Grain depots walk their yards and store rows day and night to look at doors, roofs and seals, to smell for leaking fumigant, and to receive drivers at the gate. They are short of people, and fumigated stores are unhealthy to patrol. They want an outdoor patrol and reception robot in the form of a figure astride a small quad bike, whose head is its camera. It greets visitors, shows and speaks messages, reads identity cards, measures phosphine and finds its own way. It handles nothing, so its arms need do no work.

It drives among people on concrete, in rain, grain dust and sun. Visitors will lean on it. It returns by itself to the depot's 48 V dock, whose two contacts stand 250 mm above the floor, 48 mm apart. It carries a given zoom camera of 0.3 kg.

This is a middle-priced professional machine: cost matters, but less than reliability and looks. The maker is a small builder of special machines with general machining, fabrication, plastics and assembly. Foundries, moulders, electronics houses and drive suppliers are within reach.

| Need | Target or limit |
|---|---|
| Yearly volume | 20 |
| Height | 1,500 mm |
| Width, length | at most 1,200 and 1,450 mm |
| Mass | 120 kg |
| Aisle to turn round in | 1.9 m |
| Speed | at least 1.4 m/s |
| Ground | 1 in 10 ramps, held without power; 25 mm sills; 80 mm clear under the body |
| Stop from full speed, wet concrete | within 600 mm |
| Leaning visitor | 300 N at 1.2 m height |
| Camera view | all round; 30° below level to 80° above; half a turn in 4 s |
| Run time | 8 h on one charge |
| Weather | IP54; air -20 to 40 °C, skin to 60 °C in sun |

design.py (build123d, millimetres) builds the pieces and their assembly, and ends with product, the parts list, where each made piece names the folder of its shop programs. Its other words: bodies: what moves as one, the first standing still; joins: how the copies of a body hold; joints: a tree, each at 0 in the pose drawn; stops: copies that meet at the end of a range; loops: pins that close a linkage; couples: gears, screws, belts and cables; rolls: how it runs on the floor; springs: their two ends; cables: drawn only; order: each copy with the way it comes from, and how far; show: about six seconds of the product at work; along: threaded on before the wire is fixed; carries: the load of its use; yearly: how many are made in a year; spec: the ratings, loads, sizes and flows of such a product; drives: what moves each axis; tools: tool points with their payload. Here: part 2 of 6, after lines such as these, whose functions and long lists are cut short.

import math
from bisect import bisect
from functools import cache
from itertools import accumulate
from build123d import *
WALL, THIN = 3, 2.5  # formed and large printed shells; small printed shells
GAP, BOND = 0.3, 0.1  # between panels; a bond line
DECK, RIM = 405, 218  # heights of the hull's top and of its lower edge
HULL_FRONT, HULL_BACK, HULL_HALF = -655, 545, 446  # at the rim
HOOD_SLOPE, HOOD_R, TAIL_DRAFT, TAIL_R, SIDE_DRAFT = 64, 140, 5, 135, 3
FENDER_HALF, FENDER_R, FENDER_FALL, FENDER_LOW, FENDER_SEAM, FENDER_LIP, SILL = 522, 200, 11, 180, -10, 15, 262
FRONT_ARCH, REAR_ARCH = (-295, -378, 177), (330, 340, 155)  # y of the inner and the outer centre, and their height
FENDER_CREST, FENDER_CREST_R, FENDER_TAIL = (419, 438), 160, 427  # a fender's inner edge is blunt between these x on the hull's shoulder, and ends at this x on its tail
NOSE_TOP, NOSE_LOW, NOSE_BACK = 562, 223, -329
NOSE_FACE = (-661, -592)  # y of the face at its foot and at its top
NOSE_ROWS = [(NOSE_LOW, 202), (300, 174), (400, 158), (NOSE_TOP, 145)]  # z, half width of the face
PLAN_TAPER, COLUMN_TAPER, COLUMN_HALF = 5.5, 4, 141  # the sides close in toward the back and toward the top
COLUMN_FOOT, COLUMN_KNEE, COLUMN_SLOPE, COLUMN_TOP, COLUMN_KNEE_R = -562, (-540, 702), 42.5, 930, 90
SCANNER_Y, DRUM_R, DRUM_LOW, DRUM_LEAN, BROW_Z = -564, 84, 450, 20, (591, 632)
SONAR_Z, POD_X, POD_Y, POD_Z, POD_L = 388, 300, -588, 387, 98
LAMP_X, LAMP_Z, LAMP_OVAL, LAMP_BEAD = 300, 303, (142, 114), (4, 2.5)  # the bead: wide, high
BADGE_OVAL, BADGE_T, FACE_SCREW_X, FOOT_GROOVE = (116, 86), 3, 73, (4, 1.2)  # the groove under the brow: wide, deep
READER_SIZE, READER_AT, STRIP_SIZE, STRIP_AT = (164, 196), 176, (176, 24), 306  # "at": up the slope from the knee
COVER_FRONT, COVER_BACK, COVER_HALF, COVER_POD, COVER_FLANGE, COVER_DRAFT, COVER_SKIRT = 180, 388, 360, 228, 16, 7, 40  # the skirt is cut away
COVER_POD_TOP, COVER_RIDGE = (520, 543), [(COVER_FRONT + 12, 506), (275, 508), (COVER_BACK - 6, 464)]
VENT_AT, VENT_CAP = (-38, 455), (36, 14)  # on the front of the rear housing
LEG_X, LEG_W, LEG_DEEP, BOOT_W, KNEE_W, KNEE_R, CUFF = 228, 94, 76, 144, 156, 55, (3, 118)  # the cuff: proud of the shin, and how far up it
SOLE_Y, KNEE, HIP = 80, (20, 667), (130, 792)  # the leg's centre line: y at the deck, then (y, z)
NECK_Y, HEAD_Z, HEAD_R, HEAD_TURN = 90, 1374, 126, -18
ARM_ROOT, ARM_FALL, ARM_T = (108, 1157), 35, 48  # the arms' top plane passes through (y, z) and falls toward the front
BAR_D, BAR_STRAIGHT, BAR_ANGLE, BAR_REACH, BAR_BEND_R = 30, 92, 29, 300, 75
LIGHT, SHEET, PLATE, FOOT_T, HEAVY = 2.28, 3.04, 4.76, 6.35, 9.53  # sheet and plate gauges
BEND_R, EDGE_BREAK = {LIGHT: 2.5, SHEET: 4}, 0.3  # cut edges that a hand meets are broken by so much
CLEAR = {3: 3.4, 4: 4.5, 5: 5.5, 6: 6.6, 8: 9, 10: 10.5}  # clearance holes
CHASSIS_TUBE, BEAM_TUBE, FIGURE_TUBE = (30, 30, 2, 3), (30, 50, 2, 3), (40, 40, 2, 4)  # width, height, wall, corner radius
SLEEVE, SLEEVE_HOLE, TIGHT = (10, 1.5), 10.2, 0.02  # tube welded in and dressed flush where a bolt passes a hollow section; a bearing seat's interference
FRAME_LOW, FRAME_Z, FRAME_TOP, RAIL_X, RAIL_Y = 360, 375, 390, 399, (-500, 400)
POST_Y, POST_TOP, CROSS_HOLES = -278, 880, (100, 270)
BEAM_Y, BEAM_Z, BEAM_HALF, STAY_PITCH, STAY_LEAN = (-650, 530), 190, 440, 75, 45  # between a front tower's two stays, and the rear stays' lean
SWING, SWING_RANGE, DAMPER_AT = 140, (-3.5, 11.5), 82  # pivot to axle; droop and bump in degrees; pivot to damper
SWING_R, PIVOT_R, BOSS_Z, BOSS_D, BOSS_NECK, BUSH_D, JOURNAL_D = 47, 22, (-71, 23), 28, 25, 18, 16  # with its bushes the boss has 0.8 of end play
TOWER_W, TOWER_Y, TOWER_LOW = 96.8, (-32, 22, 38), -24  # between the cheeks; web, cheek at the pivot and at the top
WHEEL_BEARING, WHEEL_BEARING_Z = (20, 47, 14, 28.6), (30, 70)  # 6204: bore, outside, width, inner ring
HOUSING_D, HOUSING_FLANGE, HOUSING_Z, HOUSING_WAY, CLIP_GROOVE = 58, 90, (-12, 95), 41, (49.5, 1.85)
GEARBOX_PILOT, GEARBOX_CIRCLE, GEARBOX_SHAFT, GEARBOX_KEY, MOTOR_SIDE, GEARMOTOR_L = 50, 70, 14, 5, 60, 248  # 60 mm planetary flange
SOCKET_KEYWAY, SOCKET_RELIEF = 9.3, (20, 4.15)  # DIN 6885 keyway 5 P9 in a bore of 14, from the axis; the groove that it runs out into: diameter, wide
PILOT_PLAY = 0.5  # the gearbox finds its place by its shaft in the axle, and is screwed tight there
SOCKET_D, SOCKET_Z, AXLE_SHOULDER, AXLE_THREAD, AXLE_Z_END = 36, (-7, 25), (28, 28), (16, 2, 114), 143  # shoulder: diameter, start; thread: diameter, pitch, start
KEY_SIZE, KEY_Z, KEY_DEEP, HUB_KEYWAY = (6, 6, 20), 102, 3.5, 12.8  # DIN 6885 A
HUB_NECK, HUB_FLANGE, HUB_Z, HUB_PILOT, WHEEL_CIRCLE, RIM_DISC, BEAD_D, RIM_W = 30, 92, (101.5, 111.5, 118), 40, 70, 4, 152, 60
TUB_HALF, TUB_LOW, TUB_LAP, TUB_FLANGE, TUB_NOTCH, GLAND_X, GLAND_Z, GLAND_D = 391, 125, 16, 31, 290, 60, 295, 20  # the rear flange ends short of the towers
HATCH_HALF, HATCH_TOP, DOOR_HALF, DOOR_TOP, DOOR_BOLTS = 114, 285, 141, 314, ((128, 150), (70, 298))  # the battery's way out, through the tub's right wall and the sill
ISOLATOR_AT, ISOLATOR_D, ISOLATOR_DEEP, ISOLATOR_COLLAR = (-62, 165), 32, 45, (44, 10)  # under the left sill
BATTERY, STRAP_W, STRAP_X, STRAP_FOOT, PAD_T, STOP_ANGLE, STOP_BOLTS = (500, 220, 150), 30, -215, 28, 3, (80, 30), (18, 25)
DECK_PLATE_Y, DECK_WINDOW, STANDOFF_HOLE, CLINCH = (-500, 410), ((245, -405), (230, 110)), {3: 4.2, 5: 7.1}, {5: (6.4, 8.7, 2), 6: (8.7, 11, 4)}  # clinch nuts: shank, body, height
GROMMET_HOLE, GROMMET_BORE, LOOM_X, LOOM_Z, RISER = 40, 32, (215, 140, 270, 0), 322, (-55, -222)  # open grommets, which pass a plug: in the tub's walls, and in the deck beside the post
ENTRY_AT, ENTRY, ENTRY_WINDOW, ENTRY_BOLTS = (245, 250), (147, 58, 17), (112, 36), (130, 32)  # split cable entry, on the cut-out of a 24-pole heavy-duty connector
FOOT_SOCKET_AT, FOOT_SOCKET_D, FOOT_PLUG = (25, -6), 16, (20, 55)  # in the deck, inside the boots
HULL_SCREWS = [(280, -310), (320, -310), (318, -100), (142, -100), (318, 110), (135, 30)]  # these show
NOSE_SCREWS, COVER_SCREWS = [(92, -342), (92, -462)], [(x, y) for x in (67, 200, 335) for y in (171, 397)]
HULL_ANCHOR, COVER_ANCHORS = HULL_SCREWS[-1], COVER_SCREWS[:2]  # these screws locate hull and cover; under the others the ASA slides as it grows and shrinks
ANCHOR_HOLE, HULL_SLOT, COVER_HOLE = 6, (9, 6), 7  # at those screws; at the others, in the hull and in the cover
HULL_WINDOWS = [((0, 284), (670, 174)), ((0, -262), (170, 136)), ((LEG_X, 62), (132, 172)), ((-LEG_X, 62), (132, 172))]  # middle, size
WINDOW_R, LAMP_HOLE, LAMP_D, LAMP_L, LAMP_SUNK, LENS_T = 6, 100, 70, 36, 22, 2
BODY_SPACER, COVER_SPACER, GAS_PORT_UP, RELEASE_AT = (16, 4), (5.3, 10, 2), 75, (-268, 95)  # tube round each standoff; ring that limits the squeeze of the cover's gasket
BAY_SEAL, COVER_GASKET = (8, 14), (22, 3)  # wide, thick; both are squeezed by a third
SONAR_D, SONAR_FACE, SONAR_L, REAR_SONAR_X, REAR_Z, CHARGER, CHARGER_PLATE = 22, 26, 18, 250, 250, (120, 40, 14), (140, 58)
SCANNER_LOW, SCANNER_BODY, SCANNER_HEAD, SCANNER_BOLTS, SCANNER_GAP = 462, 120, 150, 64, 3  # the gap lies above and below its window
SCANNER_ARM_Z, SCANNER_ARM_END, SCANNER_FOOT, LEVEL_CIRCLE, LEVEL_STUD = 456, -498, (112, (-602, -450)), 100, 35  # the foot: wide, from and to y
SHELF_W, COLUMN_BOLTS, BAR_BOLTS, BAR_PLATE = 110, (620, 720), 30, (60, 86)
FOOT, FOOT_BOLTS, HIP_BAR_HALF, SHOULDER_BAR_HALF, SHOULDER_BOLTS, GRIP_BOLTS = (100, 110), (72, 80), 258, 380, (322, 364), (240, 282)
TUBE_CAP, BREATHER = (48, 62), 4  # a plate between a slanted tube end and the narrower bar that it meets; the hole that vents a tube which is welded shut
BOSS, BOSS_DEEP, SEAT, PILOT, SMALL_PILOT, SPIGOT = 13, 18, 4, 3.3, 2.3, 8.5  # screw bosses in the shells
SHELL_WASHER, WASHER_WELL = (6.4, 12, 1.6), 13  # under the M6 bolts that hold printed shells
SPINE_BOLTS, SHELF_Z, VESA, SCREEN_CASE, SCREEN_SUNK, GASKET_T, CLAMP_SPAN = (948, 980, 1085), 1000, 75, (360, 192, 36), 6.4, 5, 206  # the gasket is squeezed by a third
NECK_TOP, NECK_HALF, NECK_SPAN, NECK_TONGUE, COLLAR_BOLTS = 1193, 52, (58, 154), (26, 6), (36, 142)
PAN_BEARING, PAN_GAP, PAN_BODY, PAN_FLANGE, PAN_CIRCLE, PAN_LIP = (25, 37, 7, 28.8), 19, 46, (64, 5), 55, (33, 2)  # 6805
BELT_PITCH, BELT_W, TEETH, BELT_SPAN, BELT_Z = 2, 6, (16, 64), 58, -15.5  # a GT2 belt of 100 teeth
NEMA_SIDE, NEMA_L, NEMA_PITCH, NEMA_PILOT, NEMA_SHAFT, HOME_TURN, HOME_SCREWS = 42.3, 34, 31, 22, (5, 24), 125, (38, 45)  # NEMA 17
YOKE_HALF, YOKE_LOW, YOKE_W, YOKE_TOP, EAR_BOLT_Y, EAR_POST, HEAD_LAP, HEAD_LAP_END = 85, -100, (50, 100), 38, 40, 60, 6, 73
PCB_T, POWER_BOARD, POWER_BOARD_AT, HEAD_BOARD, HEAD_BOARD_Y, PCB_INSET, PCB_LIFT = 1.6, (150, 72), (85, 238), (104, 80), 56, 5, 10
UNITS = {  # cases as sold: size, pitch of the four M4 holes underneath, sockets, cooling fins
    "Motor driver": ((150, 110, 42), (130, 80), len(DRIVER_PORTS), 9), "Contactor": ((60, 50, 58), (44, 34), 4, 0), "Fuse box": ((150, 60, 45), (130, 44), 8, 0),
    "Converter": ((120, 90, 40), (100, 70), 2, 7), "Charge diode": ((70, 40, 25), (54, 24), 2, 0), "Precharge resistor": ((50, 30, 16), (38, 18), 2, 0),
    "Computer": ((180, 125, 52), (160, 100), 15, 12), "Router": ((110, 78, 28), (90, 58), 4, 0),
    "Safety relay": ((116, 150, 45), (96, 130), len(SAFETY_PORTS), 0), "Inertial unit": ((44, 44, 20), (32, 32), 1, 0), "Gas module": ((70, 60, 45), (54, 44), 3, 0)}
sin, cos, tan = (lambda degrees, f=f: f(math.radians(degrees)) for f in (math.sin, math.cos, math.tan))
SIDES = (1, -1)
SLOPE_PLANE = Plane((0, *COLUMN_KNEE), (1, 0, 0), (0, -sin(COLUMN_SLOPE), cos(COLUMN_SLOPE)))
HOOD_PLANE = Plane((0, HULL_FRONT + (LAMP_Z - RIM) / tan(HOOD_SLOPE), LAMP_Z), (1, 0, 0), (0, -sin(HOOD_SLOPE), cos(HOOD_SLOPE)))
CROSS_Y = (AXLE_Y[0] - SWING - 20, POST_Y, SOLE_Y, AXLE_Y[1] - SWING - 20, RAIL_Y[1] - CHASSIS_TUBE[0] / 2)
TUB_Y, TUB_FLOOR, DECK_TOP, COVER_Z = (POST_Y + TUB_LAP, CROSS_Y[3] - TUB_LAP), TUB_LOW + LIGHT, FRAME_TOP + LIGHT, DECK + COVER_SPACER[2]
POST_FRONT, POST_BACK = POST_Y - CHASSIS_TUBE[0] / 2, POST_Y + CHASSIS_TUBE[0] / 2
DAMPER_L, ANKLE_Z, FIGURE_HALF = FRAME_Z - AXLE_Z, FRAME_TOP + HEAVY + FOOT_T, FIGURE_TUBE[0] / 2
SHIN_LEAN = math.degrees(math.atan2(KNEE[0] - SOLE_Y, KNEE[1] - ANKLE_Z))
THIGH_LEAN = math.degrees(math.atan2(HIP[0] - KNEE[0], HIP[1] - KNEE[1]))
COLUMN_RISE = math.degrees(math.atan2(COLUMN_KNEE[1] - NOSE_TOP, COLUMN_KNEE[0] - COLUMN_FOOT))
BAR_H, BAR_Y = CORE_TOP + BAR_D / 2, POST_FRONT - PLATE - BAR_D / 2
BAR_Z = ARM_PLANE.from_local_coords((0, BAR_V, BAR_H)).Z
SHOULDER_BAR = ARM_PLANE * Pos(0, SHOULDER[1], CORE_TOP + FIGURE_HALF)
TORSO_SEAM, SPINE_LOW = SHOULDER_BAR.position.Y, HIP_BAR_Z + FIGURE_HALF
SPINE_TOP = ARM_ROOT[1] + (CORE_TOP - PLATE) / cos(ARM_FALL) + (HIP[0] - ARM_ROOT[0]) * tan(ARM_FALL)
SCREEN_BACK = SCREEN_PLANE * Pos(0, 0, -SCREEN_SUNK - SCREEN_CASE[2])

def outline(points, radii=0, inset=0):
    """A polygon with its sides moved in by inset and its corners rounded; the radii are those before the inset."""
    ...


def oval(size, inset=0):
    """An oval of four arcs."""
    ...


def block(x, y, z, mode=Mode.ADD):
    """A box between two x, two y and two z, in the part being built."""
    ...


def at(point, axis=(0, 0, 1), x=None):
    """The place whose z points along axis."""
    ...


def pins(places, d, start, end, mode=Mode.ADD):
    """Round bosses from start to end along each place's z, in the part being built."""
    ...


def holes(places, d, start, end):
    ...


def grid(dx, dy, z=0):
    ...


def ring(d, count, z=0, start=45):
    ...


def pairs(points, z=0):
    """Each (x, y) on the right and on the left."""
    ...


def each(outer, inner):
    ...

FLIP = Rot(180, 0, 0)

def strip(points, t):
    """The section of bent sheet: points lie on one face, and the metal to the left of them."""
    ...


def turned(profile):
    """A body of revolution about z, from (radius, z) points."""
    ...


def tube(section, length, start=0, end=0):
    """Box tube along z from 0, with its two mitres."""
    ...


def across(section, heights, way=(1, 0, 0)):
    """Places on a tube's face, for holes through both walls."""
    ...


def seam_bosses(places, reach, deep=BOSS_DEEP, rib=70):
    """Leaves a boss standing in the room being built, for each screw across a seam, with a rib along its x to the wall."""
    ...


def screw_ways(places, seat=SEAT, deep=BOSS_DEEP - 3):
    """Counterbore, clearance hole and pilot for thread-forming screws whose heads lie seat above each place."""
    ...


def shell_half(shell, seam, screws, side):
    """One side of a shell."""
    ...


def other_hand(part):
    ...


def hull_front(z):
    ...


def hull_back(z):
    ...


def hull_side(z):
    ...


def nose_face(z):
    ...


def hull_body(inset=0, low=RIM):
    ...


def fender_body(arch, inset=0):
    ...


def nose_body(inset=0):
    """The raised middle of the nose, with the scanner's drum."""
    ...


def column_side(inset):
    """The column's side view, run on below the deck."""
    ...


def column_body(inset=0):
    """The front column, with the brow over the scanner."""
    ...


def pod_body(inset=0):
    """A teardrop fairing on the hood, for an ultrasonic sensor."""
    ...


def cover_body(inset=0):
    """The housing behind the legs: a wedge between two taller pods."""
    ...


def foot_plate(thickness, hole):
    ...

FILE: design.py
UNIT_PLACES = {
    "Motor driver": [Pos(s * 90, -196, TUB_FLOOR) * Rot(0, 0, 180) for s in SIDES], "Contactor": [Pos(x, -222, TUB_FLOOR) for x in (345, 266)], "Fuse box": [Pos(303, -150, TUB_FLOOR)],
    "Converter": [Pos(-332, 70, TUB_FLOOR) * Rot(0, 0, 90)], "Charge diode": [Pos(196, -156, TUB_FLOOR) * Rot(0, 0, 90)], "Precharge resistor": [Pos(203, -230, TUB_FLOOR)],
    "Computer": [Pos(-114, 302, DECK_TOP)], "Router": [Pos(95, 326, DECK_TOP)], "Safety relay": [Pos(-270, 287, DECK_TOP)],
    "Inertial unit": [Pos(195, 338, DECK_TOP)], "Gas module": [Pos(288, 334, DECK_TOP)]}
IN_TUB, ON_DECK = list(UNIT_PLACES)[:6], list(UNIT_PLACES)[6:]
TUB_FEET, DECK_FEET = ([place * hole for name in names for place in UNIT_PLACES[name] for hole in grid(*UNITS[name][1], -LIGHT)] for names in (IN_TUB, ON_DECK))
TUB_BOLTS = pairs([(x, y) for y in (POST_Y, CROSS_Y[3]) for x in CROSS_HOLES])
END_BOLTS = pairs([(CROSS_HOLES[1], CROSS_Y[0]), (CROSS_HOLES[0], SOLE_Y), (CROSS_HOLES[1], CROSS_Y[-1])])
STRAP_PITCH, STRAP_H = BATTERY[1] + 2 * LIGHT + STRAP_FOOT + 4, BATTERY[2] + PAD_T - 1  # its pad is squeezed by a third
BATTERY_STOPS, STOP_HOLES = [Pos(0, 0, TUB_FLOOR) * Rot(0, 0, turn) * Pos(BATTERY[0] / 2, 0) for turn in (0, 180)], [Pos(STOP_BOLTS[0], s * STOP_BOLTS[1]) for s in SIDES]
STOP_TIES = [at((0, s * STOP_BOLTS[1], STOP_BOLTS[0]), (1, 0, 0)) for s in SIDES]  # the stop by the door is screwed to the battery too, and holds that end down
STOP_NUTS, FAR_BOLTS = ([stop * hole * Pos(0, 0, -LIGHT) for hole in STOP_HOLES] for stop in BATTERY_STOPS)
STRAP_BOLTS = [Pos(STRAP_X, s * STRAP_PITCH / 2, TUB_LOW) for s in SIDES] + FAR_BOLTS
DOOR_SCREWS = [at((TUB_HALF, s * y, z), (1, 0, 0)) for y, z in DOOR_BOLTS for s in SIDES]
GLANDS = [at((s * GLAND_X, y, GLAND_Z), (0, way, 0)) for y, way in zip(TUB_Y, (-1, 1)) for s in SIDES]
GROMMETS = {"Tub grommet": [at((x, TUB_Y[k], LOOM_Z), (0, 2 * k - 1, 0), (1, 0, 0)) for k, xs in ((1, LOOM_X), (0, LOOM_X[:1])) for x in xs], "Deck grommet": [Pos(*RISER, DECK_TOP)]}
ISOLATOR, CABLE_ENTRY = at((-TUB_HALF, *ISOLATOR_AT), (-1, 0, 0), (0, 1, 0)), Pos(*ENTRY_AT, DECK_TOP)
FOOT_SOCKETS = [Pos(s * (LEG_X + t * FOOT_SOCKET_AT[0]), FOOT_SOCKET_AT[1], DECK_TOP) for s in SIDES for t in SIDES]
BODY_STANDOFFS = pairs(HULL_SCREWS + NOSE_SCREWS + COVER_SCREWS, FRAME_TOP)
board_holes = lambda size: grid(size[0] - 2 * PCB_INSET, size[1] - 2 * PCB_INSET)
POWER_STANDOFFS = each([Pos(*POWER_BOARD_AT, FRAME_TOP)], board_holes(POWER_BOARD))


def make_tub():
    """An open box for battery and drivers, with flanges under two cross tubes. The battery slides out through its right wall."""
    (front, back), corner, gap, under = TUB_Y, BEND_R[LIGHT] + LIGHT, LIGHT + 0.3, FRAME_LOW - LIGHT
    with BuildPart() as tub:
        along = [(front - TUB_FLANGE, under), (front, under), (front, TUB_LOW), (back, TUB_LOW), (back, under), (back + TUB_FLANGE, under)]
        extrude(Plane.YZ * strip(along, LIGHT), TUB_HALF - corner, both=True)
        athwart = [(-TUB_HALF, FRAME_LOW), (-TUB_HALF, TUB_LOW), (TUB_HALF, TUB_LOW), (TUB_HALF, FRAME_LOW)]
        extrude(Plane.XZ.offset(-(front + back) / 2) * strip(athwart, LIGHT), (back - front) / 2 - corner, both=True)
        for s in SIDES:  # the walls reach into the corners
            block((s * TUB_HALF, s * (TUB_HALF - LIGHT)), (front + gap, back - gap), (TUB_LOW + corner, FRAME_LOW))
        for wall in ((front, front + LIGHT), (back - LIGHT, back)):
            block((gap - TUB_HALF, TUB_HALF - gap), wall, (TUB_LOW + corner, FRAME_LOW - corner))
        for s in SIDES:
            block((s * TUB_NOTCH, s * TUB_HALF), (back - LIGHT, back + TUB_FLANGE), (FRAME_LOW - corner, FRAME_LOW), Mode.SUBTRACT)
        with BuildSketch(Plane.YZ.offset(TUB_HALF)):
            with Locations((0, HATCH_TOP)):
                RectangleRounded(2 * HATCH_HALF, HATCH_TOP, 5, align=(Align.CENTER, Align.MAX))
        extrude(amount=-corner - LIGHT, mode=Mode.SUBTRACT)
        holes(TUB_BOLTS, CLEAR[6], under, FRAME_LOW)
        holes(STRAP_BOLTS, CLEAR[6], 0, LIGHT)
        holes(STOP_NUTS, CLINCH[6][0], 0, LIGHT)
        holes(DOOR_SCREWS, CLINCH[5][0], -LIGHT, 0)
        holes(TUB_FEET, CLEAR[4], 0, LIGHT)
        holes(GLANDS, GLAND_D + 0.3, -LIGHT, 0)  # M20 x 1.5 glands
        holes(GROMMETS["Tub grommet"], GROMMET_HOLE, -LIGHT, 0)
        holes([ISOLATOR], ISOLATOR_D + 0.5, -LIGHT, 0)
    return tub.part


def make_battery_strap():
    side, foot = BATTERY[1] / 2 + 0.5, BATTERY[1] / 2 + LIGHT + STRAP_FOOT
    with BuildPart() as strap:
        extrude(Plane.YZ * strip([(-foot, 0), (-side, 0), (-side, STRAP_H), (side, STRAP_H), (side, 0), (foot, 0)], LIGHT), STRAP_W / 2, both=True)
        holes([Pos(0, s * STRAP_PITCH / 2) for s in SIDES], CLEAR[6], 0, LIGHT)
    return strap.part


def make_strap_pad():
    with BuildPart() as pad:
        with BuildSketch():
            Rectangle(STRAP_W, BATTERY[1] - 20)
        extrude(amount=PAD_T)
    return pad.part


def make_battery_stop():
    """An angle against the battery's end."""
    with BuildPart() as stop:
        extrude(Plane.XZ * strip([(0, STOP_ANGLE[1]), (0, 0), (STOP_ANGLE[1], 0)], LIGHT), STOP_ANGLE[0] / 2, both=True)
        holes(STOP_HOLES + STOP_TIES, CLEAR[6], 0, LIGHT)
    return stop.part


def make_deck_plate():
    half = RAIL_X + CHASSIS_TUBE[0] / 2 - 2
    with BuildPart() as deck:
        with BuildSketch(Plane.XY.offset(FRAME_TOP)):
            with Locations((0, sum(DECK_PLATE_Y) / 2)):
                RectangleRounded(2 * half, DECK_PLATE_Y[1] - DECK_PLATE_Y[0], 25)
            with Locations(*pairs([DECK_WINDOW[0]])):
                RectangleRounded(*DECK_WINDOW[1], 20, mode=Mode.SUBTRACT)
            with Locations(*pairs([(LEG_X, SOLE_Y)])):
                RectangleRounded(FOOT[0] + 8, FOOT[1] + 8, 10, mode=Mode.SUBTRACT)
            with Locations((0, POST_Y)):
                RectangleRounded(CHASSIS_TUBE[0] + 12, CHASSIS_TUBE[0] + 12, 6, mode=Mode.SUBTRACT)
            with Locations(ENTRY_AT):
                RectangleRounded(*ENTRY_WINDOW, 2, mode=Mode.SUBTRACT)
        extrude(amount=LIGHT)
        holes(TUB_BOLTS + END_BOLTS, CLEAR[6], FRAME_TOP, DECK_TOP)
        holes(BODY_STANDOFFS, STANDOFF_HOLE[5], 0, LIGHT)
        holes(POWER_STANDOFFS, STANDOFF_HOLE[3], 0, LIGHT)
        holes(DECK_FEET, CLEAR[4], 0, LIGHT)
        holes(GROMMETS["Deck grommet"], GROMMET_HOLE, -LIGHT, 0)
        holes(FOOT_SOCKETS, FOOT_SOCKET_D + 0.2, -LIGHT, 0)
        holes(each([CABLE_ENTRY], grid(*ENTRY_BOLTS)), CLINCH[5][0], -LIGHT, 0)
    return deck.part


BODY_GAP = DECK - WALL - DECK_TOP
BAY = Pos(*HULL_WINDOWS[0][0], DECK_TOP + (BODY_GAP - BAY_SEAL[1]) / 2)


def make_bay_seal():
    """Closed-cell foam between deck plate and hull, all round the electronics. It is drawn at its free thickness, into both."""
    (long, deep), (wide, thick) = HULL_WINDOWS[0][1], BAY_SEAL
    with BuildPart() as seal:
        with BuildSketch():
            RectangleRounded(long + 2 * wide, deep + 2 * wide, WINDOW_R + wide)
            RectangleRounded(long, deep, WINDOW_R, mode=Mode.SUBTRACT)
        extrude(amount=thick)
    return seal.part


def make_cover_gasket():
    long, deep, (wide, thick) = 2 * (COVER_HALF + COVER_FLANGE), COVER_BACK - COVER_FRONT + 2 * COVER_FLANGE, COVER_GASKET
    with BuildPart() as gasket:
        with BuildSketch():
            with Locations((0, (COVER_FRONT + COVER_BACK) / 2)):
                RectangleRounded(long, deep, 2)
                RectangleRounded(long - 2 * wide, deep - 2 * wide, 8, mode=Mode.SUBTRACT)
        extrude(amount=thick)
        holes(pairs(COVER_SCREWS), COVER_SPACER[1], 0, thick)
    return gasket.part


def make_charging_bracket():
    """Stands on the rear beam behind the hull's tail, and takes the dock's push; its origin lies behind the block's middle."""
    low = (BEAM_Z + BEAM_TUBE[1] / 2 - REAR_Z + WALL * sin(TAIL_DRAFT) + PLATE * sin(TAIL_DRAFT)) / cos(TAIL_DRAFT)
    half, high = CHARGER_PLATE[0] / 2, low + CHARGER_PLATE[1]
    with BuildPart() as bracket:
        extrude(outline([(-half, low), (half, low), (half, high), (-half, high)], [0, 0, 8, 8]), PLATE)
        holes(CHARGER_TAPS, CLEAR[5], 0, PLATE)
        holes([Pos()], 20, 0, PLATE)
    return bracket.part


def make_body_spacer():
    """Gives the hull a broad seat round a standoff."""
    with BuildPart() as spacer:
        pins([Pos()], BODY_SPACER[0], 0, BODY_GAP)
        holes([Pos()], BODY_SPACER[0] - 2 * BODY_SPACER[1], 0, BODY_GAP)
    return spacer.part


# ---------------------------------------------------------------- wheel units: z runs outward along the axle from the swing arm's inner face
GEARBOX_BOLTS = ring(GEARBOX_CIRCLE, 4)
WHEEL_BOLTS = ring(WHEEL_CIRCLE, 4)
PIVOT, DAMPER_FOOT = Pos(-SWING, 0, 0), Pos(DAMPER_AT - SWING, 0, 0)
CLIP_Z = WHEEL_BEARING_Z[1] + WHEEL_BEARING[2]


def make_swing_arm():
    lean = math.degrees(math.asin((SWING_R - PIVOT_R) / SWING))
    big, small = ([(x - r * sin(lean), s * r * cos(lean)) for s in SIDES] for x, r in ((0, SWING_R), (-SWING, PIVOT_R)))
    with BuildPart() as arm:
        with BuildSketch():
            with BuildLine():
                ThreePointArc(big[1], (SWING_R, 0), big[0])
                Line(big[0], small[0])
                ThreePointArc(small[0], (-SWING - PIVOT_R, 0), small[1])
                Line(small[1], big[1])
            make_face()
        extrude(amount=HEAVY)
        holes([Pos()], HOUSING_D + 0.3, 0, HEAVY)
        holes([PIVOT], BOSS_NECK + 0.3, 0, HEAVY)
        holes(GEARBOX_BOLTS, CLEAR[5], 0, HEAVY)
        holes([DAMPER_FOOT], 8, 0, HEAVY)  # tapped M8
    return arm.part


def stepped(*steps, edge=0.5):
    """A turned outline from (diameter, from z, to z) steps, with a chamfer on each standing corner."""
    points = []
    for k, (d, start, end) in enumerate(steps):
        way = math.copysign(edge, end - start)
        before, after = (steps[j][0] if 0 <= j < len(steps) else 0 for j in (k - 1, k + 1))
        points += [(d / 2 - edge, start), (d / 2, start + way)] if d > before else [(d / 2, start)]
        points += [(d / 2, end - way), (d / 2 - edge, end)] if d > after else [(d / 2, end)]
    return points


def bored(*steps, edge=0.5):
    """A bore's outline from such steps, with a lead-in at each end."""
    points = [(d / 2, z) for d, *ends in steps for z in ends]
    (r0, z0), (r1, z1), way = points[0], points[-1], math.copysign(edge, points[-1][1] - points[0][1])
    return [(r0 + edge, z0), (r0, z0 + way), *points[1:-1], (r1, z1 - way), (r1 + edge, z1)]


BOSS_OUTSIDE, BOSS_INSIDE = stepped((BOSS_D, BOSS_Z[0], 0), (BOSS_NECK, 0, BOSS_Z[1])), bored((BUSH_D, *BOSS_Z))
HOUSING_OUTSIDE = stepped((HOUSING_FLANGE, HOUSING_Z[0], 0), (HOUSING_D, 0, HOUSING_Z[1]), edge=1)
HOUSING_INSIDE = bored((GEARBOX_PILOT + PILOT_PLAY, HOUSING_Z[0], HOUSING_Z[0] + 4), (HOUSING_WAY, HOUSING_Z[0] + 4, WHEEL_BEARING_Z[0]), (WHEEL_BEARING[1] - TIGHT, WHEEL_BEARING_Z[0], HOUSING_Z[1]), edge=1)
AXLE_OUTSIDE = stepped((SOCKET_D, SOCKET_Z[0], AXLE_SHOULDER[1]), (*AXLE_SHOULDER, WHEEL_BEARING_Z[0]), (WHEEL_BEARING[0], WHEEL_BEARING_Z[0], AXLE_THREAD[2]),
                       (AXLE_THREAD[0], AXLE_THREAD[2], AXLE_Z_END), edge=1)
AXLE_RELIEF = (13, AXLE_THREAD[2], AXLE_THREAD[2] + 4)  # diameter, from, to
SPACER_Z = (WHEEL_BEARING_Z[0] + WHEEL_BEARING[2], WHEEL_BEARING_Z[1])
SPACER_OUTSIDE, SPACER_INSIDE = stepped((WHEEL_BEARING[0] + 6, *SPACER_Z)), bored((WHEEL_BEARING[0] + 0.5, *SPACER_Z))
HUB_OUTSIDE = stepped((HUB_NECK, CLIP_Z, HUB_Z[0]), (HUB_FLANGE, *HUB_Z[:2]), (HUB_PILOT - 0.1, *HUB_Z[1:]), edge=1)
JOURNAL_OUTSIDE, JOURNAL_INSIDE = stepped((JOURNAL_D - 0.02, 0, TOWER_W), edge=0.3), bored((10.2, 0, TOWER_W), edge=0.3)
HUB_INSIDE = bored((WHEEL_BEARING[0] + 0.02, CLIP_Z, HUB_Z[2]))


def make_pivot_boss():
    return turned(BOSS_OUTSIDE + BOSS_INSIDE[::-1])


def make_pivot_sleeve():
    """The bolt clamps it between the tower's cheeks, and the bushes swing on it."""
    return turned(JOURNAL_OUTSIDE + JOURNAL_INSIDE[::-1])


def make_bearing_housing():
    with BuildPart() as housing:
        add(turned(HOUSING_OUTSIDE + HOUSING_INSIDE[::-1]))
        holes([Pos()], CLIP_GROOVE[0], CLIP_Z, CLIP_Z + CLIP_GROOVE[1])  # DIN 472 circlip 47
        holes(GEARBOX_BOLTS, CLEAR[5], HOUSING_Z[0], 0)
    return housing.part


RELIEF_Z = (SOCKET_Z[1] - SOCKET_RELIEF[1] - 1, SOCKET_Z[1] - 1)


def make_axle():
    with BuildPart() as axle:
        add(turned([(0, SOCKET_Z[0]), *AXLE_OUTSIDE, (0, AXLE_Z_END)]))
        add(turned([(AXLE_RELIEF[0] / 2, AXLE_RELIEF[1]), (SOCKET_D, AXLE_RELIEF[1]), (SOCKET_D, AXLE_RELIEF[2]), (AXLE_RELIEF[0] / 2, AXLE_RELIEF[2])]), mode=Mode.SUBTRACT)
        add(turned([(0, SOCKET_Z[0]), *bored((GEARBOX_SHAFT, *SOCKET_Z))[:2], (GEARBOX_SHAFT / 2, SOCKET_Z[1]), (0, SOCKET_Z[1])]), mode=Mode.SUBTRACT)
        with BuildSketch(Plane.YZ.offset(WHEEL_BEARING[0] / 2 - KEY_DEEP)):  # keyway for the hub
            with Locations((0, KEY_Z)):
                SlotOverall(KEY_SIZE[2], KEY_SIZE[0], 90)
        extrude(amount=KEY_SIZE[1], mode=Mode.SUBTRACT)
        holes([Pos()], SOCKET_RELIEF[0], *RELIEF_Z)
        block((0, SOCKET_KEYWAY), (-GEARBOX_KEY / 2, GEARBOX_KEY / 2), (SOCKET_Z[0], RELIEF_Z[0]), Mode.SUBTRACT)  # closed keyway: its roof lies 0.3 over the gearbox's key
    return axle.part


def make_wheel_spacer():
    return turned(SPACER_OUTSIDE + SPACER_INSIDE[::-1])


def make_hub():
    with BuildPart() as hub:
        add(turned(HUB_OUTSIDE + HUB_INSIDE[::-1]))
        block((0, HUB_KEYWAY), (-KEY_SIZE[0] / 2, KEY_SIZE[0] / 2), (CLIP_Z, HUB_Z[2]), Mode.SUBTRACT)
        holes(WHEEL_BOLTS, 8, *HUB_Z[:2])  # tapped M8, on the wheel's 70 circle
    return hub.part


# ---------------------------------------------------------------- bodywork
def on_side(y, z, s=1):
    return at((s * hull_side(z), y, z), (s * cos(SIDE_DRAFT), 0, sin(SIDE_DRAFT)))


def on_tail(x, z=REAR_Z):
    return at((x, hull_back(z), z), (0, cos(TAIL_DRAFT), sin(TAIL_DRAFT)), (-1, 0, 0))


def on_hood(x, slope):
    """The place on the hood's curve where it falls by slope."""
    crest = hull_front(DECK) + HOOD_R * tan(HOOD_SLOPE / 2)
    return at((x, crest - HOOD_R * sin(slope), DECK - HOOD_R * (1 - cos(slope))), (0, -sin(slope), cos(slope)))


def fender_screws(arch, s=1):
    """On the right the sill belongs to the battery door, and the third screw sits on the arch."""
    inner, outer, z = arch
    way, radius = math.copysign(1, outer), FENDER_R + 6
    on_arch = lambda y, reach, rise: on_side(y + reach * radius * cos(rise), z + radius * sin(rise), s)
    third = on_side(FENDER_SEAM + way * 30, SILL + 6, s) if s < 0 else on_arch(outer, way, 58) if way < 0 else on_arch(inner, -way, 36)
    return [on_arch(outer, way, 22 if way < 0 else 42), on_arch(inner, -way, 52), third]


FENDER_SCREWS = [place for arch in (FRONT_ARCH, REAR_ARCH) for s in SIDES for place in fender_screws(arch, s)]
LAMPS = [HOOD_PLANE * Pos(s * LAMP_X, 0) for s in SIDES]
REAR_SONARS = [on_tail(s * REAR_SONAR_X) for s in SIDES]
CHARGER_SCREWS = [on_tail(s * (CHARGER[0] / 2 - 10)) for s in SIDES]
POD_WAYS = [on_hood(s * POD_X, 31) for s in SIDES]
TOOLING_HOLES = each(LAMPS, [Pos(57 * s, -20 * s) for s in SIDES])  # under the bezels, for the router's fixture
HULL_SLOTS = [Pos(s * x, y) * Rot(0, 0, math.degrees(math.atan2(y - HULL_ANCHOR[1], s * x)))  # each points at the middle between the anchors
              for s in SIDES for x, y in HULL_SCREWS + NOSE_SCREWS + COVER_SCREWS if (x, y) != HULL_ANCHOR]
HULL_HOLES = [(pairs([HULL_ANCHOR], DECK), ANCHOR_HOLE), (FENDER_SCREWS, 5), (REAR_SONARS, SONAR_D), (CHARGER_SCREWS, CLEAR[5]), ([on_tail(0)], 20), (POD_WAYS, 16), (TOOLING_HOLES, CLEAR[4])]


def make_hull():
    with BuildPart() as hull:
        add(hull_body())
        add(hull_body(WALL, RIM - 20), mode=Mode.SUBTRACT)
        with BuildSketch(Plane.XY.offset(DECK)):  # for the electronics, the post and the feet
            for middle, size in HULL_WINDOWS:
                with Locations(middle):
                    RectangleRounded(*size, WINDOW_R)
            with Locations(*HULL_SLOTS):
                SlotOverall(*HULL_SLOT)
        extrude(amount=2 * WALL, both=True, mode=Mode.SUBTRACT)
        block((TUB_HALF, 2 * HULL_HALF), (-DOOR_HALF, DOOR_HALF), (RIM, DOOR_TOP), Mode.SUBTRACT)  # for the battery door
        holes(LAMPS, LAMP_HOLE, -15, 1)
        for places, d in HULL_HOLES:
            holes(places, d, -2 * WALL, 1)
    return hull.part


def hull_room(gap=GAP):
    """The hull with a gap round it, run on below its rim."""
    return hull_body(-gap, FENDER_LOW - 30)


def fender_trim(arch):
    """Seen from above, what is cut off a fender where it would run out to a feather edge on the hull."""
    inner, outer, _ = arch
    with BuildSketch() as trim:
        with Locations((0, (inner + outer) / 2)):
            Rectangle(2 * (FENDER_CREST[1] if arch == FRONT_ARCH else FENDER_TAIL), 3 * FENDER_R)
        if arch == FRONT_ARCH:
            with Locations((FENDER_CREST[0] + FENDER_CREST_R, (inner + outer) / 2)):
                SlotCenterToCenter(inner - outer, 2 * FENDER_CREST_R, 90, mode=Mode.SUBTRACT)
    return trim.sketch


def fender(arch, span, screws=()):
    """The right-hand shape between two y."""
    inner, outer, z = arch
    opening = FENDER_R - FENDER_LIP
    with BuildPart() as room:
        add(fender_body(arch, THIN))
        if screws:
            holes(screws, BOSS + 3, -10, 18)
    with BuildPart() as shell:
        add(fender_body(arch))
        add(room.part, mode=Mode.SUBTRACT)
        block((0, 2 * FENDER_HALF), span, (FENDER_LOW, 2 * DECK), Mode.INTERSECT)
        add(hull_room(2 * GAP if screws else -1), mode=Mode.SUBTRACT)
        block((0, HULL_HALF + 6), (-800, 800), (0, RIM), Mode.SUBTRACT)
        extrude(fender_trim(arch), DECK, mode=Mode.SUBTRACT)
        with BuildSketch(Plane.YZ.offset(FENDER_HALF)):  # wheel opening
            with Locations(((inner + outer) / 2, z - opening / 2)):
                RectangleRounded(2 * opening + abs(outer - inner), 3 * opening, opening)
        extrude(amount=20, both=True, mode=Mode.SUBTRACT)
        if screws:
            pins(screws, 10, 0, 1)
            holes(screws, PILOT, 0, 15)
    return shell.part


def left_fender(arch, span):
    return other_hand(fender(arch, span, [on_side(place.position.Y, place.position.Z) for place in fender_screws(arch, -1)]))


def make_front_fender_right():
    return fender(FRONT_ARCH, (-800, -DOOR_HALF - GAP), fender_screws(FRONT_ARCH))


def make_front_fender_left():
    return left_fender(FRONT_ARCH, (-800, FENDER_SEAM - GAP))


def make_rear_fender_right():
    return fender(REAR_ARCH, (DOOR_HALF + GAP, 800), fender_screws(REAR_ARCH))


def make_rear_fender_left():
    return left_fender(REAR_ARCH, (FENDER_SEAM + GAP, 800))


def make_battery_door():
    """A length of the right sill, the hull's side behind it, and a plate that shuts the tub."""
    half, top = DOOR_HALF - 0.5, DOOR_TOP - 0.5
    with BuildPart() as door:
        add(hull_body())
        add(hull_body(WALL, RIM - 20), mode=Mode.SUBTRACT)
        add(fender(FRONT_ARCH, (-half, FENDER_SEAM)))
        add(fender(REAR_ARCH, (FENDER_SEAM, half)))
        pins(DOOR_SCREWS[2:], BOSS + 3, 0, hull_side(top) - TUB_HALF - 1)
        for s in SIDES:  # webs
            block((TUB_HALF, hull_side(SILL) - 0.3), (s * HATCH_HALF, s * (HATCH_HALF - WALL)), (RIM, SILL))
        block((TUB_HALF, 2 * FENDER_HALF), (-half, half), (TUB_LOW, top), Mode.INTERSECT)
        with BuildSketch(Plane.YZ.offset(TUB_HALF)):
            with Locations((0, (TUB_LOW + top) / 2)):
                RectangleRounded(2 * half, top - TUB_LOW, 6)
        extrude(amount=SEAT)
        holes(DOOR_SCREWS[2:], 10.5, SEAT, HULL_HALF - TUB_HALF)
        holes(DOOR_SCREWS, CLEAR[5], 0, SEAT)
    return door.part


LAMP = Rot(90 - HOOD_SLOPE, 0, 0) * Pos(0, 0, -LAMP_SUNK)  # in the bezel: the lamp shines level
LAMP_SCREWS, LENS_Z = ring(44, 3, -LAMP_L - THIN, 90), 4


def make_lamp_bezel():
    """An oval dish on the hood, with a level bucket for the lamp; z is square to the hood."""
    with BuildPart() as bucket:
        pins([LAMP], LAMP_D + 4 + 2 * THIN, -LAMP_L - THIN, 2 * LAMP_SUNK + 10)
        split(bisect_by=Plane.XY.offset(1), keep=Keep.BOTTOM)
    with BuildPart() as bezel:
        extrude(Plane.XY.offset(-8) * oval(LAMP_OVAL, -LAMP_BEAD[0]), 8 + LAMP_BEAD[1])  # the bead round it
        fillet(bezel.edges().group_by(Axis.Z)[-1], LAMP_BEAD[1] - 0.5)
        extrude(oval(LAMP_OVAL), LENS_Z + LENS_T)
        fillet(bezel.edges().group_by(Axis.Z)[-1], 1.2)
        add(LAMPS[0].inverse() * hull_room(BOND), mode=Mode.SUBTRACT)
        add(bucket.part)
        extrude(Plane.XY.offset(LENS_Z) * oval(LAMP_OVAL, 2.7), LENS_T, mode=Mode.SUBTRACT)
        extrude(Plane.XY.offset(THIN) * oval(LAMP_OVAL, 8), LENS_Z, mode=Mode.SUBTRACT)
        holes([LAMP], LAMP_D + 4, -LAMP_L, 2 * LAMP_SUNK + 10)
        holes(each([LAMP], LAMP_SCREWS), CLEAR[4], 0, THIN)
        holes([LAMP], 12, -LAMP_L - THIN, 0)
    return bezel.part


def make_lamp_lens():
    with BuildPart() as lens:
        extrude(oval(LAMP_OVAL, 3), LENS_T)
    return lens.part


POD_SONAR = at((0, POD_Y, POD_Z), (0, -1, 0))


def make_sonar_pod():
    with BuildPart() as pod:
        add(pod_body())
        add(pod_body(THIN), mode=Mode.SUBTRACT)
        add(hull_room(BOND), mode=Mode.SUBTRACT)
        split(bisect_by=Plane.XZ.offset(-POD_Y - POD_L), keep=Keep.TOP)  # no feather edge at the tail
        holes([POD_SONAR], SONAR_D, -SONAR_L, 1)
    return pod.part


NOSE_SONAR = at((0, nose_face(SONAR_Z) - 9, SONAR_Z), (0, -1, 0), (1, 0, 0))


def make_nose():
    with BuildPart() as nose:
        add(nose_body())
        for depth, size in ((-18, (80, 62)), (0, (58, 44))):  # boss of the middle sensor
            with BuildSketch(Plane(NOSE_SONAR).offset(depth)):
                Ellipse(size[0] / 2, size[1] / 2)
        loft()
        add(nose_body(WALL), mode=Mode.SUBTRACT)
        split(bisect_by=Plane.XZ.offset(-NOSE_BACK), keep=Keep.TOP)
        add(hull_room(), mode=Mode.SUBTRACT)
        holes([NOSE_SONAR], SONAR_D, -30, 1)
        with BuildSketch(Plane.XY.offset(NOSE_TOP)):  # open under the column
            with Locations((0, SCANNER_Y + 150)):
                SlotCenterToCenter(300, SCANNER_BODY + 10, 90)
            with Locations((0, NOSE_BACK)):
                RectangleRounded(206, 320, 15)
        extrude(amount=WALL + 1, both=True, mode=Mode.SUBTRACT)
        for x, y in NOSE_SCREWS:  # lugs on the deck
            wall = NOSE_ROWS[2][1] - (y - nose_face(DECK)) * tan(PLAN_TAPER) - 2
            for s in SIDES:
                block((s * (x - 10), s * wall), (y - 10, y + 10), (DECK, DECK + SEAT))
        holes(pairs(NOSE_SCREWS, DECK), 6, 0, SEAT)
    return nose.part


COLUMN_SEAM = Plane((0, BAR_Y, 0), (1, 0, 0), (0, 1, 0))
COLUMN_SCREWS = [at((s * x, BAR_Y, z), (0, 1, 0), (s, 0, 0)) for x, z in ((88, 600), (80, 740), (70, 878)) for s in SIDES]
COLUMN_SEATS = [at((0, POST_BACK, z), (0, 1, 0)) for z in COLUMN_BOLTS]
KNEE_FACING = (COLUMN_RISE + COLUMN_SLOPE) / 2

KNEE_AXIS = Pos(0, *COLUMN_KNEE) * Rot(KNEE_FACING, 0, 0) * Pos(0, 0, -COLUMN_KNEE_R / cos((COLUMN_RISE - COLUMN_SLOPE) / 2))
BADGE_SCREWS = [KNEE_AXIS * Rot(turn, 0, 0) * Pos(x, 0, COLUMN_KNEE_R) for x, turn in ((44, -14), (-44, -14), (0, 25))]
FACE_SCREWS = [place * Pos(s * FACE_SCREW_X, 0) for place in (SLOPE_PLANE.location * Pos(0, 68), KNEE_AXIS * Rot(5, 0, 0) * Pos(0, 0, COLUMN_KNEE_R)) for s in SIDES]
READER = SLOPE_PLANE * Pos(0, READER_AT, -WALL - 10) * FLIP
READER_SCREWS, INLAY_T, INLAY_SUNK = grid(104, 60), 2, 1
FRONT_STOP_AT = (-100, 650)  # x and z: beside the blue oval, and above the scanner's view
FRONT_STOP = at((FRONT_STOP_AT[0], COLUMN_FOOT + (FRONT_STOP_AT[1] - NOSE_TOP) / tan(COLUMN_RISE), FRONT_STOP_AT[1]), (0, -sin(COLUMN_RISE), cos(COLUMN_RISE)), (1, 0, 0))


def reader_outline(inset=0):
    return outline([(s * READER_SIZE[0] / 2, t * READER_SIZE[1] / 2) for s, t in ((-1, -1), (1, -1), (1, 1), (-1, 1))], 12, inset)


def strip_outline(inset=0):
    return outline([(s * (STRIP_SIZE[0] / 2 - t * 1.5), t * STRIP_SIZE[1] / 2) for s, t in ((-1, -1), (1, -1), (1, 1), (-1, 1))], 2, inset)


@cache
def column_shell():
    with BuildPart() as room:
        add(column_body(WALL))
        seam_bosses(COLUMN_SCREWS, 130)
        holes(COLUMN_SEATS, WASHER_WELL + 2 * WALL, 0, 80)
        holes(BADGE_SCREWS + FACE_SCREWS, 9, -12.5, -1)
        holes(each([READER], READER_SCREWS), 9, -11, 0)
    with BuildPart() as shell:
        add(column_body())
        add(room.part, mode=Mode.SUBTRACT)
        for up, shape in ((READER_AT, reader_outline), (STRIP_AT, strip_outline)):
            extrude(SLOPE_PLANE * Pos(0, up) * shape(-GAP), -INLAY_SUNK, mode=Mode.SUBTRACT)
        screw_ways(COLUMN_SCREWS)
        holes(COLUMN_SEATS, WASHER_WELL, SEAT, 100)
        holes(COLUMN_SEATS, CLEAR[6], 0, SEAT)
        holes([at((0, BAR_Y + 2, BAR_Z + 2), (1, 0, 0))], BAR_D + 9, -COLUMN_HALF, COLUMN_HALF)
    return shell.part


def make_column_front():
    with BuildPart() as groove:
        block((-2 * COLUMN_HALF, 2 * COLUMN_HALF), (NOSE_FACE[0], BAR_Y), (BROW_Z[0] - FOOT_GROOVE[0], BROW_Z[0]))
        add(column_body(FOOT_GROOVE[1]), mode=Mode.SUBTRACT)
    with BuildPart() as front:
        add(shell_half(column_shell(), COLUMN_SEAM, COLUMN_SCREWS, -1))
        split(bisect_by=Plane.XY.offset(NOSE_TOP + GAP), keep=Keep.TOP)
        add(groove.part, mode=Mode.SUBTRACT)
        holes([Pos(0, SCANNER_Y)], SCANNER_HEAD + 2 * SCANNER_GAP, NOSE_TOP, BROW_Z[0])
        holes(FACE_SCREWS, 6.2, -1, 1)
        holes(BADGE_SCREWS + FACE_SCREWS, SMALL_PILOT, -11.3, 1)
        holes(each([READER], READER_SCREWS), SMALL_PILOT, -9, 0)
        holes([FRONT_STOP], 22.5, -WALL - 1, 1)
    return front.part


def make_column_back():
    with BuildPart() as skirt:  # below the column's front it reaches forward to the nose
        add(column_shell())
        block((-2 * COLUMN_HALF, 2 * COLUMN_HALF), (NOSE_BACK + GAP, BAR_Y), (DECK, NOSE_TOP), Mode.INTERSECT)
    with BuildPart() as back:
        add(shell_half(column_shell(), COLUMN_SEAM, COLUMN_SCREWS, 1))
        add(skirt.part)
        split(bisect_by=Plane.XY.offset(DECK + GAP), keep=Keep.TOP)
    return back.part


def make_reader_plate():
    with BuildPart() as plate:
        extrude(reader_outline(), INLAY_T)
    return plate.part


def make_column_strip():
    with BuildPart() as inlay:
        extrude(strip_outline(), INLAY_T)
    return inlay.part


def make_column_cap():
    """The blue oval that is bent round the column's knee."""
    with BuildPart() as cap:
        extrude(Plane(KNEE_AXIS) * oval(BADGE_OVAL), 2 * COLUMN_KNEE_R)
        extrude(column_side(-BADGE_T), COLUMN_HALF, both=True, mode=Mode.INTERSECT)
        extrude(column_side(0), COLUMN_HALF, both=True, mode=Mode.SUBTRACT)
        holes(BADGE_SCREWS, 11, BADGE_T - 1, 2 * BADGE_T)  # they notch the rim
        holes(BADGE_SCREWS, CLEAR[3], -1, BADGE_T)
    return cap.part


LEVEL_STUDS, SCANNER_ARM_L, SCANNER_FOOT_Z = ring(LEVEL_CIRCLE, 3, start=90), POST_FRONT - PLATE - SCANNER_ARM_END, SCANNER_ARM_Z - CHASSIS_TUBE[1] / 2 - PLATE


def make_scanner_arm():
    """Reaches forward from the post."""
    return tube(CHASSIS_TUBE, SCANNER_ARM_L)


def make_scanner_foot():
    """Welded under the arm's end."""
    wide, span = SCANNER_FOOT
    front, back, neck = *(y - SCANNER_Y for y in span), CHASSIS_TUBE[0] / 2 + 8
    with BuildPart() as foot:
        extrude(outline([(-wide / 2, front), (wide / 2, front), (wide / 2, 0), (neck, back), (-neck, back), (-wide / 2, 0)], 8), PLATE)
        holes(LEVEL_STUDS, CLEAR[6], 0, PLATE)
    return foot.part


def make_scanner_shelf():
    """Stands on three studs, whose nuts set the scanner level and its window midway between nose and brow."""
    with BuildPart() as shelf:
        pins([Pos()], SCANNER_BODY + 4, -PLATE, 0)
        holes(LEVEL_STUDS, 6, -PLATE, 0)
        holes(grid(SCANNER_BOLTS, SCANNER_BOLTS), CLEAR[5], -PLATE, 0)
    return shelf.part


def on_pod(s, y):
    """A place on top of one of the rear cover's pods."""
    (y0, z0), (y1, z1) = ((edge + way * (z - DECK) * tan(COVER_DRAFT), z) for edge, way, z in zip((COVER_FRONT, COVER_BACK), SIDES, COVER_POD_TOP))
    return at((s * (COVER_POD + COVER_HALF) / 2, y, z0 + (z1 - z0) * (y - y0) / (y1 - y0)), (0, z0 - z1, y1 - y0), (1, 0, 0))


def on_pod_back(x, up):
    return at((x, COVER_BACK - up * tan(COVER_DRAFT), DECK + up), (0, cos(COVER_DRAFT), sin(COVER_DRAFT)))


STOP_BUTTONS, PANEL_SWITCHES = [*(on_pod(s, 318) for s in SIDES), FRONT_STOP], [on_pod(s, 240) for s in SIDES]
GAS_PORTS = [on_pod_back(UNIT_PLACES["Gas module"][0].position.X + s * UNITS["Gas module"][0][0] / 3, GAS_PORT_UP) for s in SIDES]  # inlet and outlet of the gas sample
RELEASE = on_pod_back(*RELEASE_AT)  # frees the brakes while it is held
RIDGE_FOOT = Vector(0, COVER_FRONT - COVER_SKIRT * tan(COVER_DRAFT), DECK - COVER_SKIRT)
RIDGE_RISE = Vector(0, *COVER_RIDGE[0]) - RIDGE_FOOT
VENT = at(RIDGE_FOOT + RIDGE_RISE * (VENT_AT[1] - RIDGE_FOOT.Z) / RIDGE_RISE.Z + (VENT_AT[0], 0, 0), (0, -RIDGE_RISE.Z, RIDGE_RISE.Y))  # lets the sealed bay breathe
COVER_HOLES = [*((pairs([screw], COVER_Z + WALL), ANCHOR_HOLE if screw in COVER_ANCHORS else COVER_HOLE) for screw in COVER_SCREWS),
               (STOP_BUTTONS[:2], 22.5), ([*PANEL_SWITCHES, RELEASE, *GAS_PORTS], 16.5), ([VENT], GLAND_D + 0.5)]  # 22, 16 and 20 mm panel holes


def make_rear_cover():
    with BuildPart() as cover:
        add(cover_body())
        split(bisect_by=Plane.XY.offset(COVER_Z), keep=Keep.TOP)
        block((-COVER_HALF - COVER_FLANGE, COVER_HALF + COVER_FLANGE), (COVER_FRONT - COVER_FLANGE, COVER_BACK + COVER_FLANGE), (COVER_Z, COVER_Z + WALL))
        add(cover_body(WALL), mode=Mode.SUBTRACT)
        for places, d in COVER_HOLES:
            holes(places, d, -WALL - 1, 1)
    return cover.part


# ---------------------------------------------------------------- the figure's skeleton
SHIN_L, THIGH_L, KNEE_MITRE = math.dist((SOLE_Y, ANKLE_Z), KNEE), math.dist(KNEE, HIP), (THIGH_LEAN - SHIN_LEAN) / 2
SHIN = at((0, SOLE_Y, ANKLE_Z), (0, sin(SHIN_LEAN), cos(SHIN_LEAN)), (0, cos(SHIN_LEAN), -sin(SHIN_LEAN)))
THIGH = at((0, *KNEE), (0, sin(THIGH_LEAN), cos(THIGH_LEAN)), (0, cos(THIGH_LEAN), -sin(THIGH_LEAN)))
SHIN_PIN, THIGH_PIN, HIP_PIN_X = 160, 85, 110  # where the shells' screws pass through the tubes
SHIN_HOLES, THIGH_HOLES = across(FIGURE_TUBE, [SHIN_PIN], (0, 1, 0)), across(FIGURE_TUBE, [THIGH_PIN], (0, 1, 0))
HIP_BAR_HOLES = across(FIGURE_TUBE, [HIP_BAR_HALF + s * HIP_PIN_X for s in SIDES])
SPINE_HOLES = across(FIGURE_TUBE, [z - SPINE_LOW for z in SPINE_BOLTS])
FIGURE_VENT = across(FIGURE_TUBE, [40])
SHOULDER_BAR_HOLES = across(FIGURE_TUBE, [SHOULDER_BAR_HALF + s * x for x in SHOULDER_BOLTS for s in SIDES])


def make_foot_plate():
    return foot_plate(FOOT_T, CLEAR[8])


def make_tube_cap():
    """Shuts the slanted end of a thigh or of the spine with a fillet weld all round, and is welded along both sides of the bar that lies on it."""
    with BuildPart() as cap:
        with BuildSketch():
            RectangleRounded(*TUBE_CAP, 4)
        extrude(amount=PLATE)
    return cap.part


def figure_tube(length, places, start=0, end=0, vents=()):
    with BuildPart() as piece:
        add(tube(FIGURE_TUBE, length, start, end))
        holes(places, SLEEVE_HOLE, -FIGURE_TUBE[0], 0)
        if vents:
            holes(vents, BREATHER, -FIGURE_TUBE[2], 0)
    return piece.part


def make_shin_tube():
    return figure_tube(SHIN_L, SHIN_HOLES, SHIN_LEAN, -KNEE_MITRE)


def make_thigh_tube():
    return figure_tube(THIGH_L, THIGH_HOLES, KNEE_MITRE, THIGH_LEAN, FIGURE_VENT)


def make_hip_bar():
    return figure_tube(2 * HIP_BAR_HALF, HIP_BAR_HOLES)


def make_spine():
    return figure_tube(SPINE_TOP - SPINE_LOW, SPINE_HOLES, 0, ARM_FALL, FIGURE_VENT)


def make_shoulder_bar():
    return figure_tube(2 * SHOULDER_BAR_HALF, SHOULDER_BAR_HOLES)


# Pan and tilt share one belt drive. In its frame the plate's motor face is z = 0, the big pulley turns about z, and the motor stands on +x.
PAN_DRIVE = at((0, NECK_Y, NECK_TOP), (0, 0, 1), (0, -1, 0))
TILT_DRIVE = at((YOKE_HALF, 0, 0), (1, 0, 0), (0, 0, -1))  # in the head
MOTOR = Pos(BELT_SPAN, 0, 0)
MOTOR_SCREWS = each([MOTOR], grid(NEMA_PITCH, NEMA_PITCH))
HOME = Rot(0, 0, HOME_TURN)
HOME_HOLES = [HOME * Pos(x, 0, 0) for x in HOME_SCREWS]
PAN_SCREWS = each([PAN_DRIVE], ring(PAN_CIRCLE, 4))
COLLAR_SCREWS = pairs([COLLAR_BOLTS], NECK_TOP)


def motor_cutouts():
    """Slots that let the motor slide to tighten its belt."""
    with BuildSketch() as cutouts:
        with Locations(MOTOR):
            SlotCenterToCenter(2, NEMA_PILOT + 0.4)
        with Locations(*MOTOR_SCREWS):
            SlotCenterToCenter(2, CLEAR[3])
    return cutouts.sketch


def bar_window(play):
    """The shoulder bar's outline, across the robot."""
    with BuildSketch(Plane(SHOULDER_BAR * Rot(0, 90, 0))) as window:
        RectangleRounded(FIGURE_TUBE[0] + 2 * play, FIGURE_TUBE[1] + 2 * play, FIGURE_TUBE[3])
    return window.sketch


def make_neck_bracket():
    """A saddle on the shoulder bar that carries the pan drive."""
    low, (front, back) = SHOULDER_BAR.position.Z - 36, NECK_SPAN
    with BuildPart() as bracket:
        saddle = strip([(NECK_HALF, low), (NECK_HALF, NECK_TOP), (-NECK_HALF, NECK_TOP), (-NECK_HALF, low)], SHEET)
        extrude(Plane.XZ.offset(-front) * saddle, back - front, dir=(0, 1, 0))
        with BuildSketch(Plane.XY.offset(NECK_TOP)):
            with Locations((0, (NECK_TONGUE[1] + front + 20) / 2)):
                RectangleRounded(2 * NECK_TONGUE[0], front + 20 - NECK_TONGUE[1], 6)
        extrude(amount=-SHEET)
        extrude(bar_window(0.2), NECK_HALF, both=True, mode=Mode.SUBTRACT)
        extrude(PAN_DRIVE * motor_cutouts(), -SHEET, mode=Mode.SUBTRACT)
        holes([PAN_DRIVE], PAN_LIP[0], -SHEET, 0)
        holes(each([PAN_DRIVE], HOME_HOLES), CLEAR[3], -SHEET, 0)
        holes(PAN_SCREWS + COLLAR_SCREWS, 3, -SHEET, 0)  # tapped M3
    return bracket.part


HEAD_BOARD_PLACE = Pos(0, HEAD_BOARD_Y, SHELF_Z)
VESA_HOLES, CLAMP_SEATS = (each([SCREEN_BACK], grid(VESA, span)) for span in (VESA, CLAMP_SPAN))  # VESA 75; bosses in the chest
SPINE_SEATS = [at((0, HIP[0] - FIGURE_HALF, z), (0, -1, 0)) for z in SPINE_BOLTS]


def make_board_shelf():
    """An angle on the spine, for the head's board."""
    spine, tip = HIP[0] - FIGURE_HALF - SHEET, HEAD_BOARD_Y - HEAD_BOARD[1] / 2 - PCB_INSET
    with BuildPart() as shelf:
        extrude(Plane.YZ * strip([(tip, SHELF_Z), (spine, SHELF_Z), (spine, SPINE_BOLTS[0] - 14)], SHEET), SHELF_W / 2, both=True)
        holes(SPINE_SEATS[:2], CLEAR[6], 0, SHEET)
        holes(each([HEAD_BOARD_PLACE], board_holes(HEAD_BOARD)), STANDOFF_HOLE[3], 0, SHEET)
    return shelf.part


def make_screen_clamp():
    """Behind the screen: it draws it against its gasket, and comes off with the chest."""
    with BuildPart() as clamp:
        with BuildSketch():
            RectangleRounded(VESA + 20, CLAMP_SPAN + 16, 8)
        extrude(amount=SHEET)
        holes(grid(VESA, VESA) + grid(VESA, CLAMP_SPAN), CLEAR[4], 0, SHEET)
    return clamp.part


# ---------------------------------------------------------------- legs, hips and torso
LEG_SEAM = Plane((0, 0, 0), (0, 1, 0), (1, 0, 0))
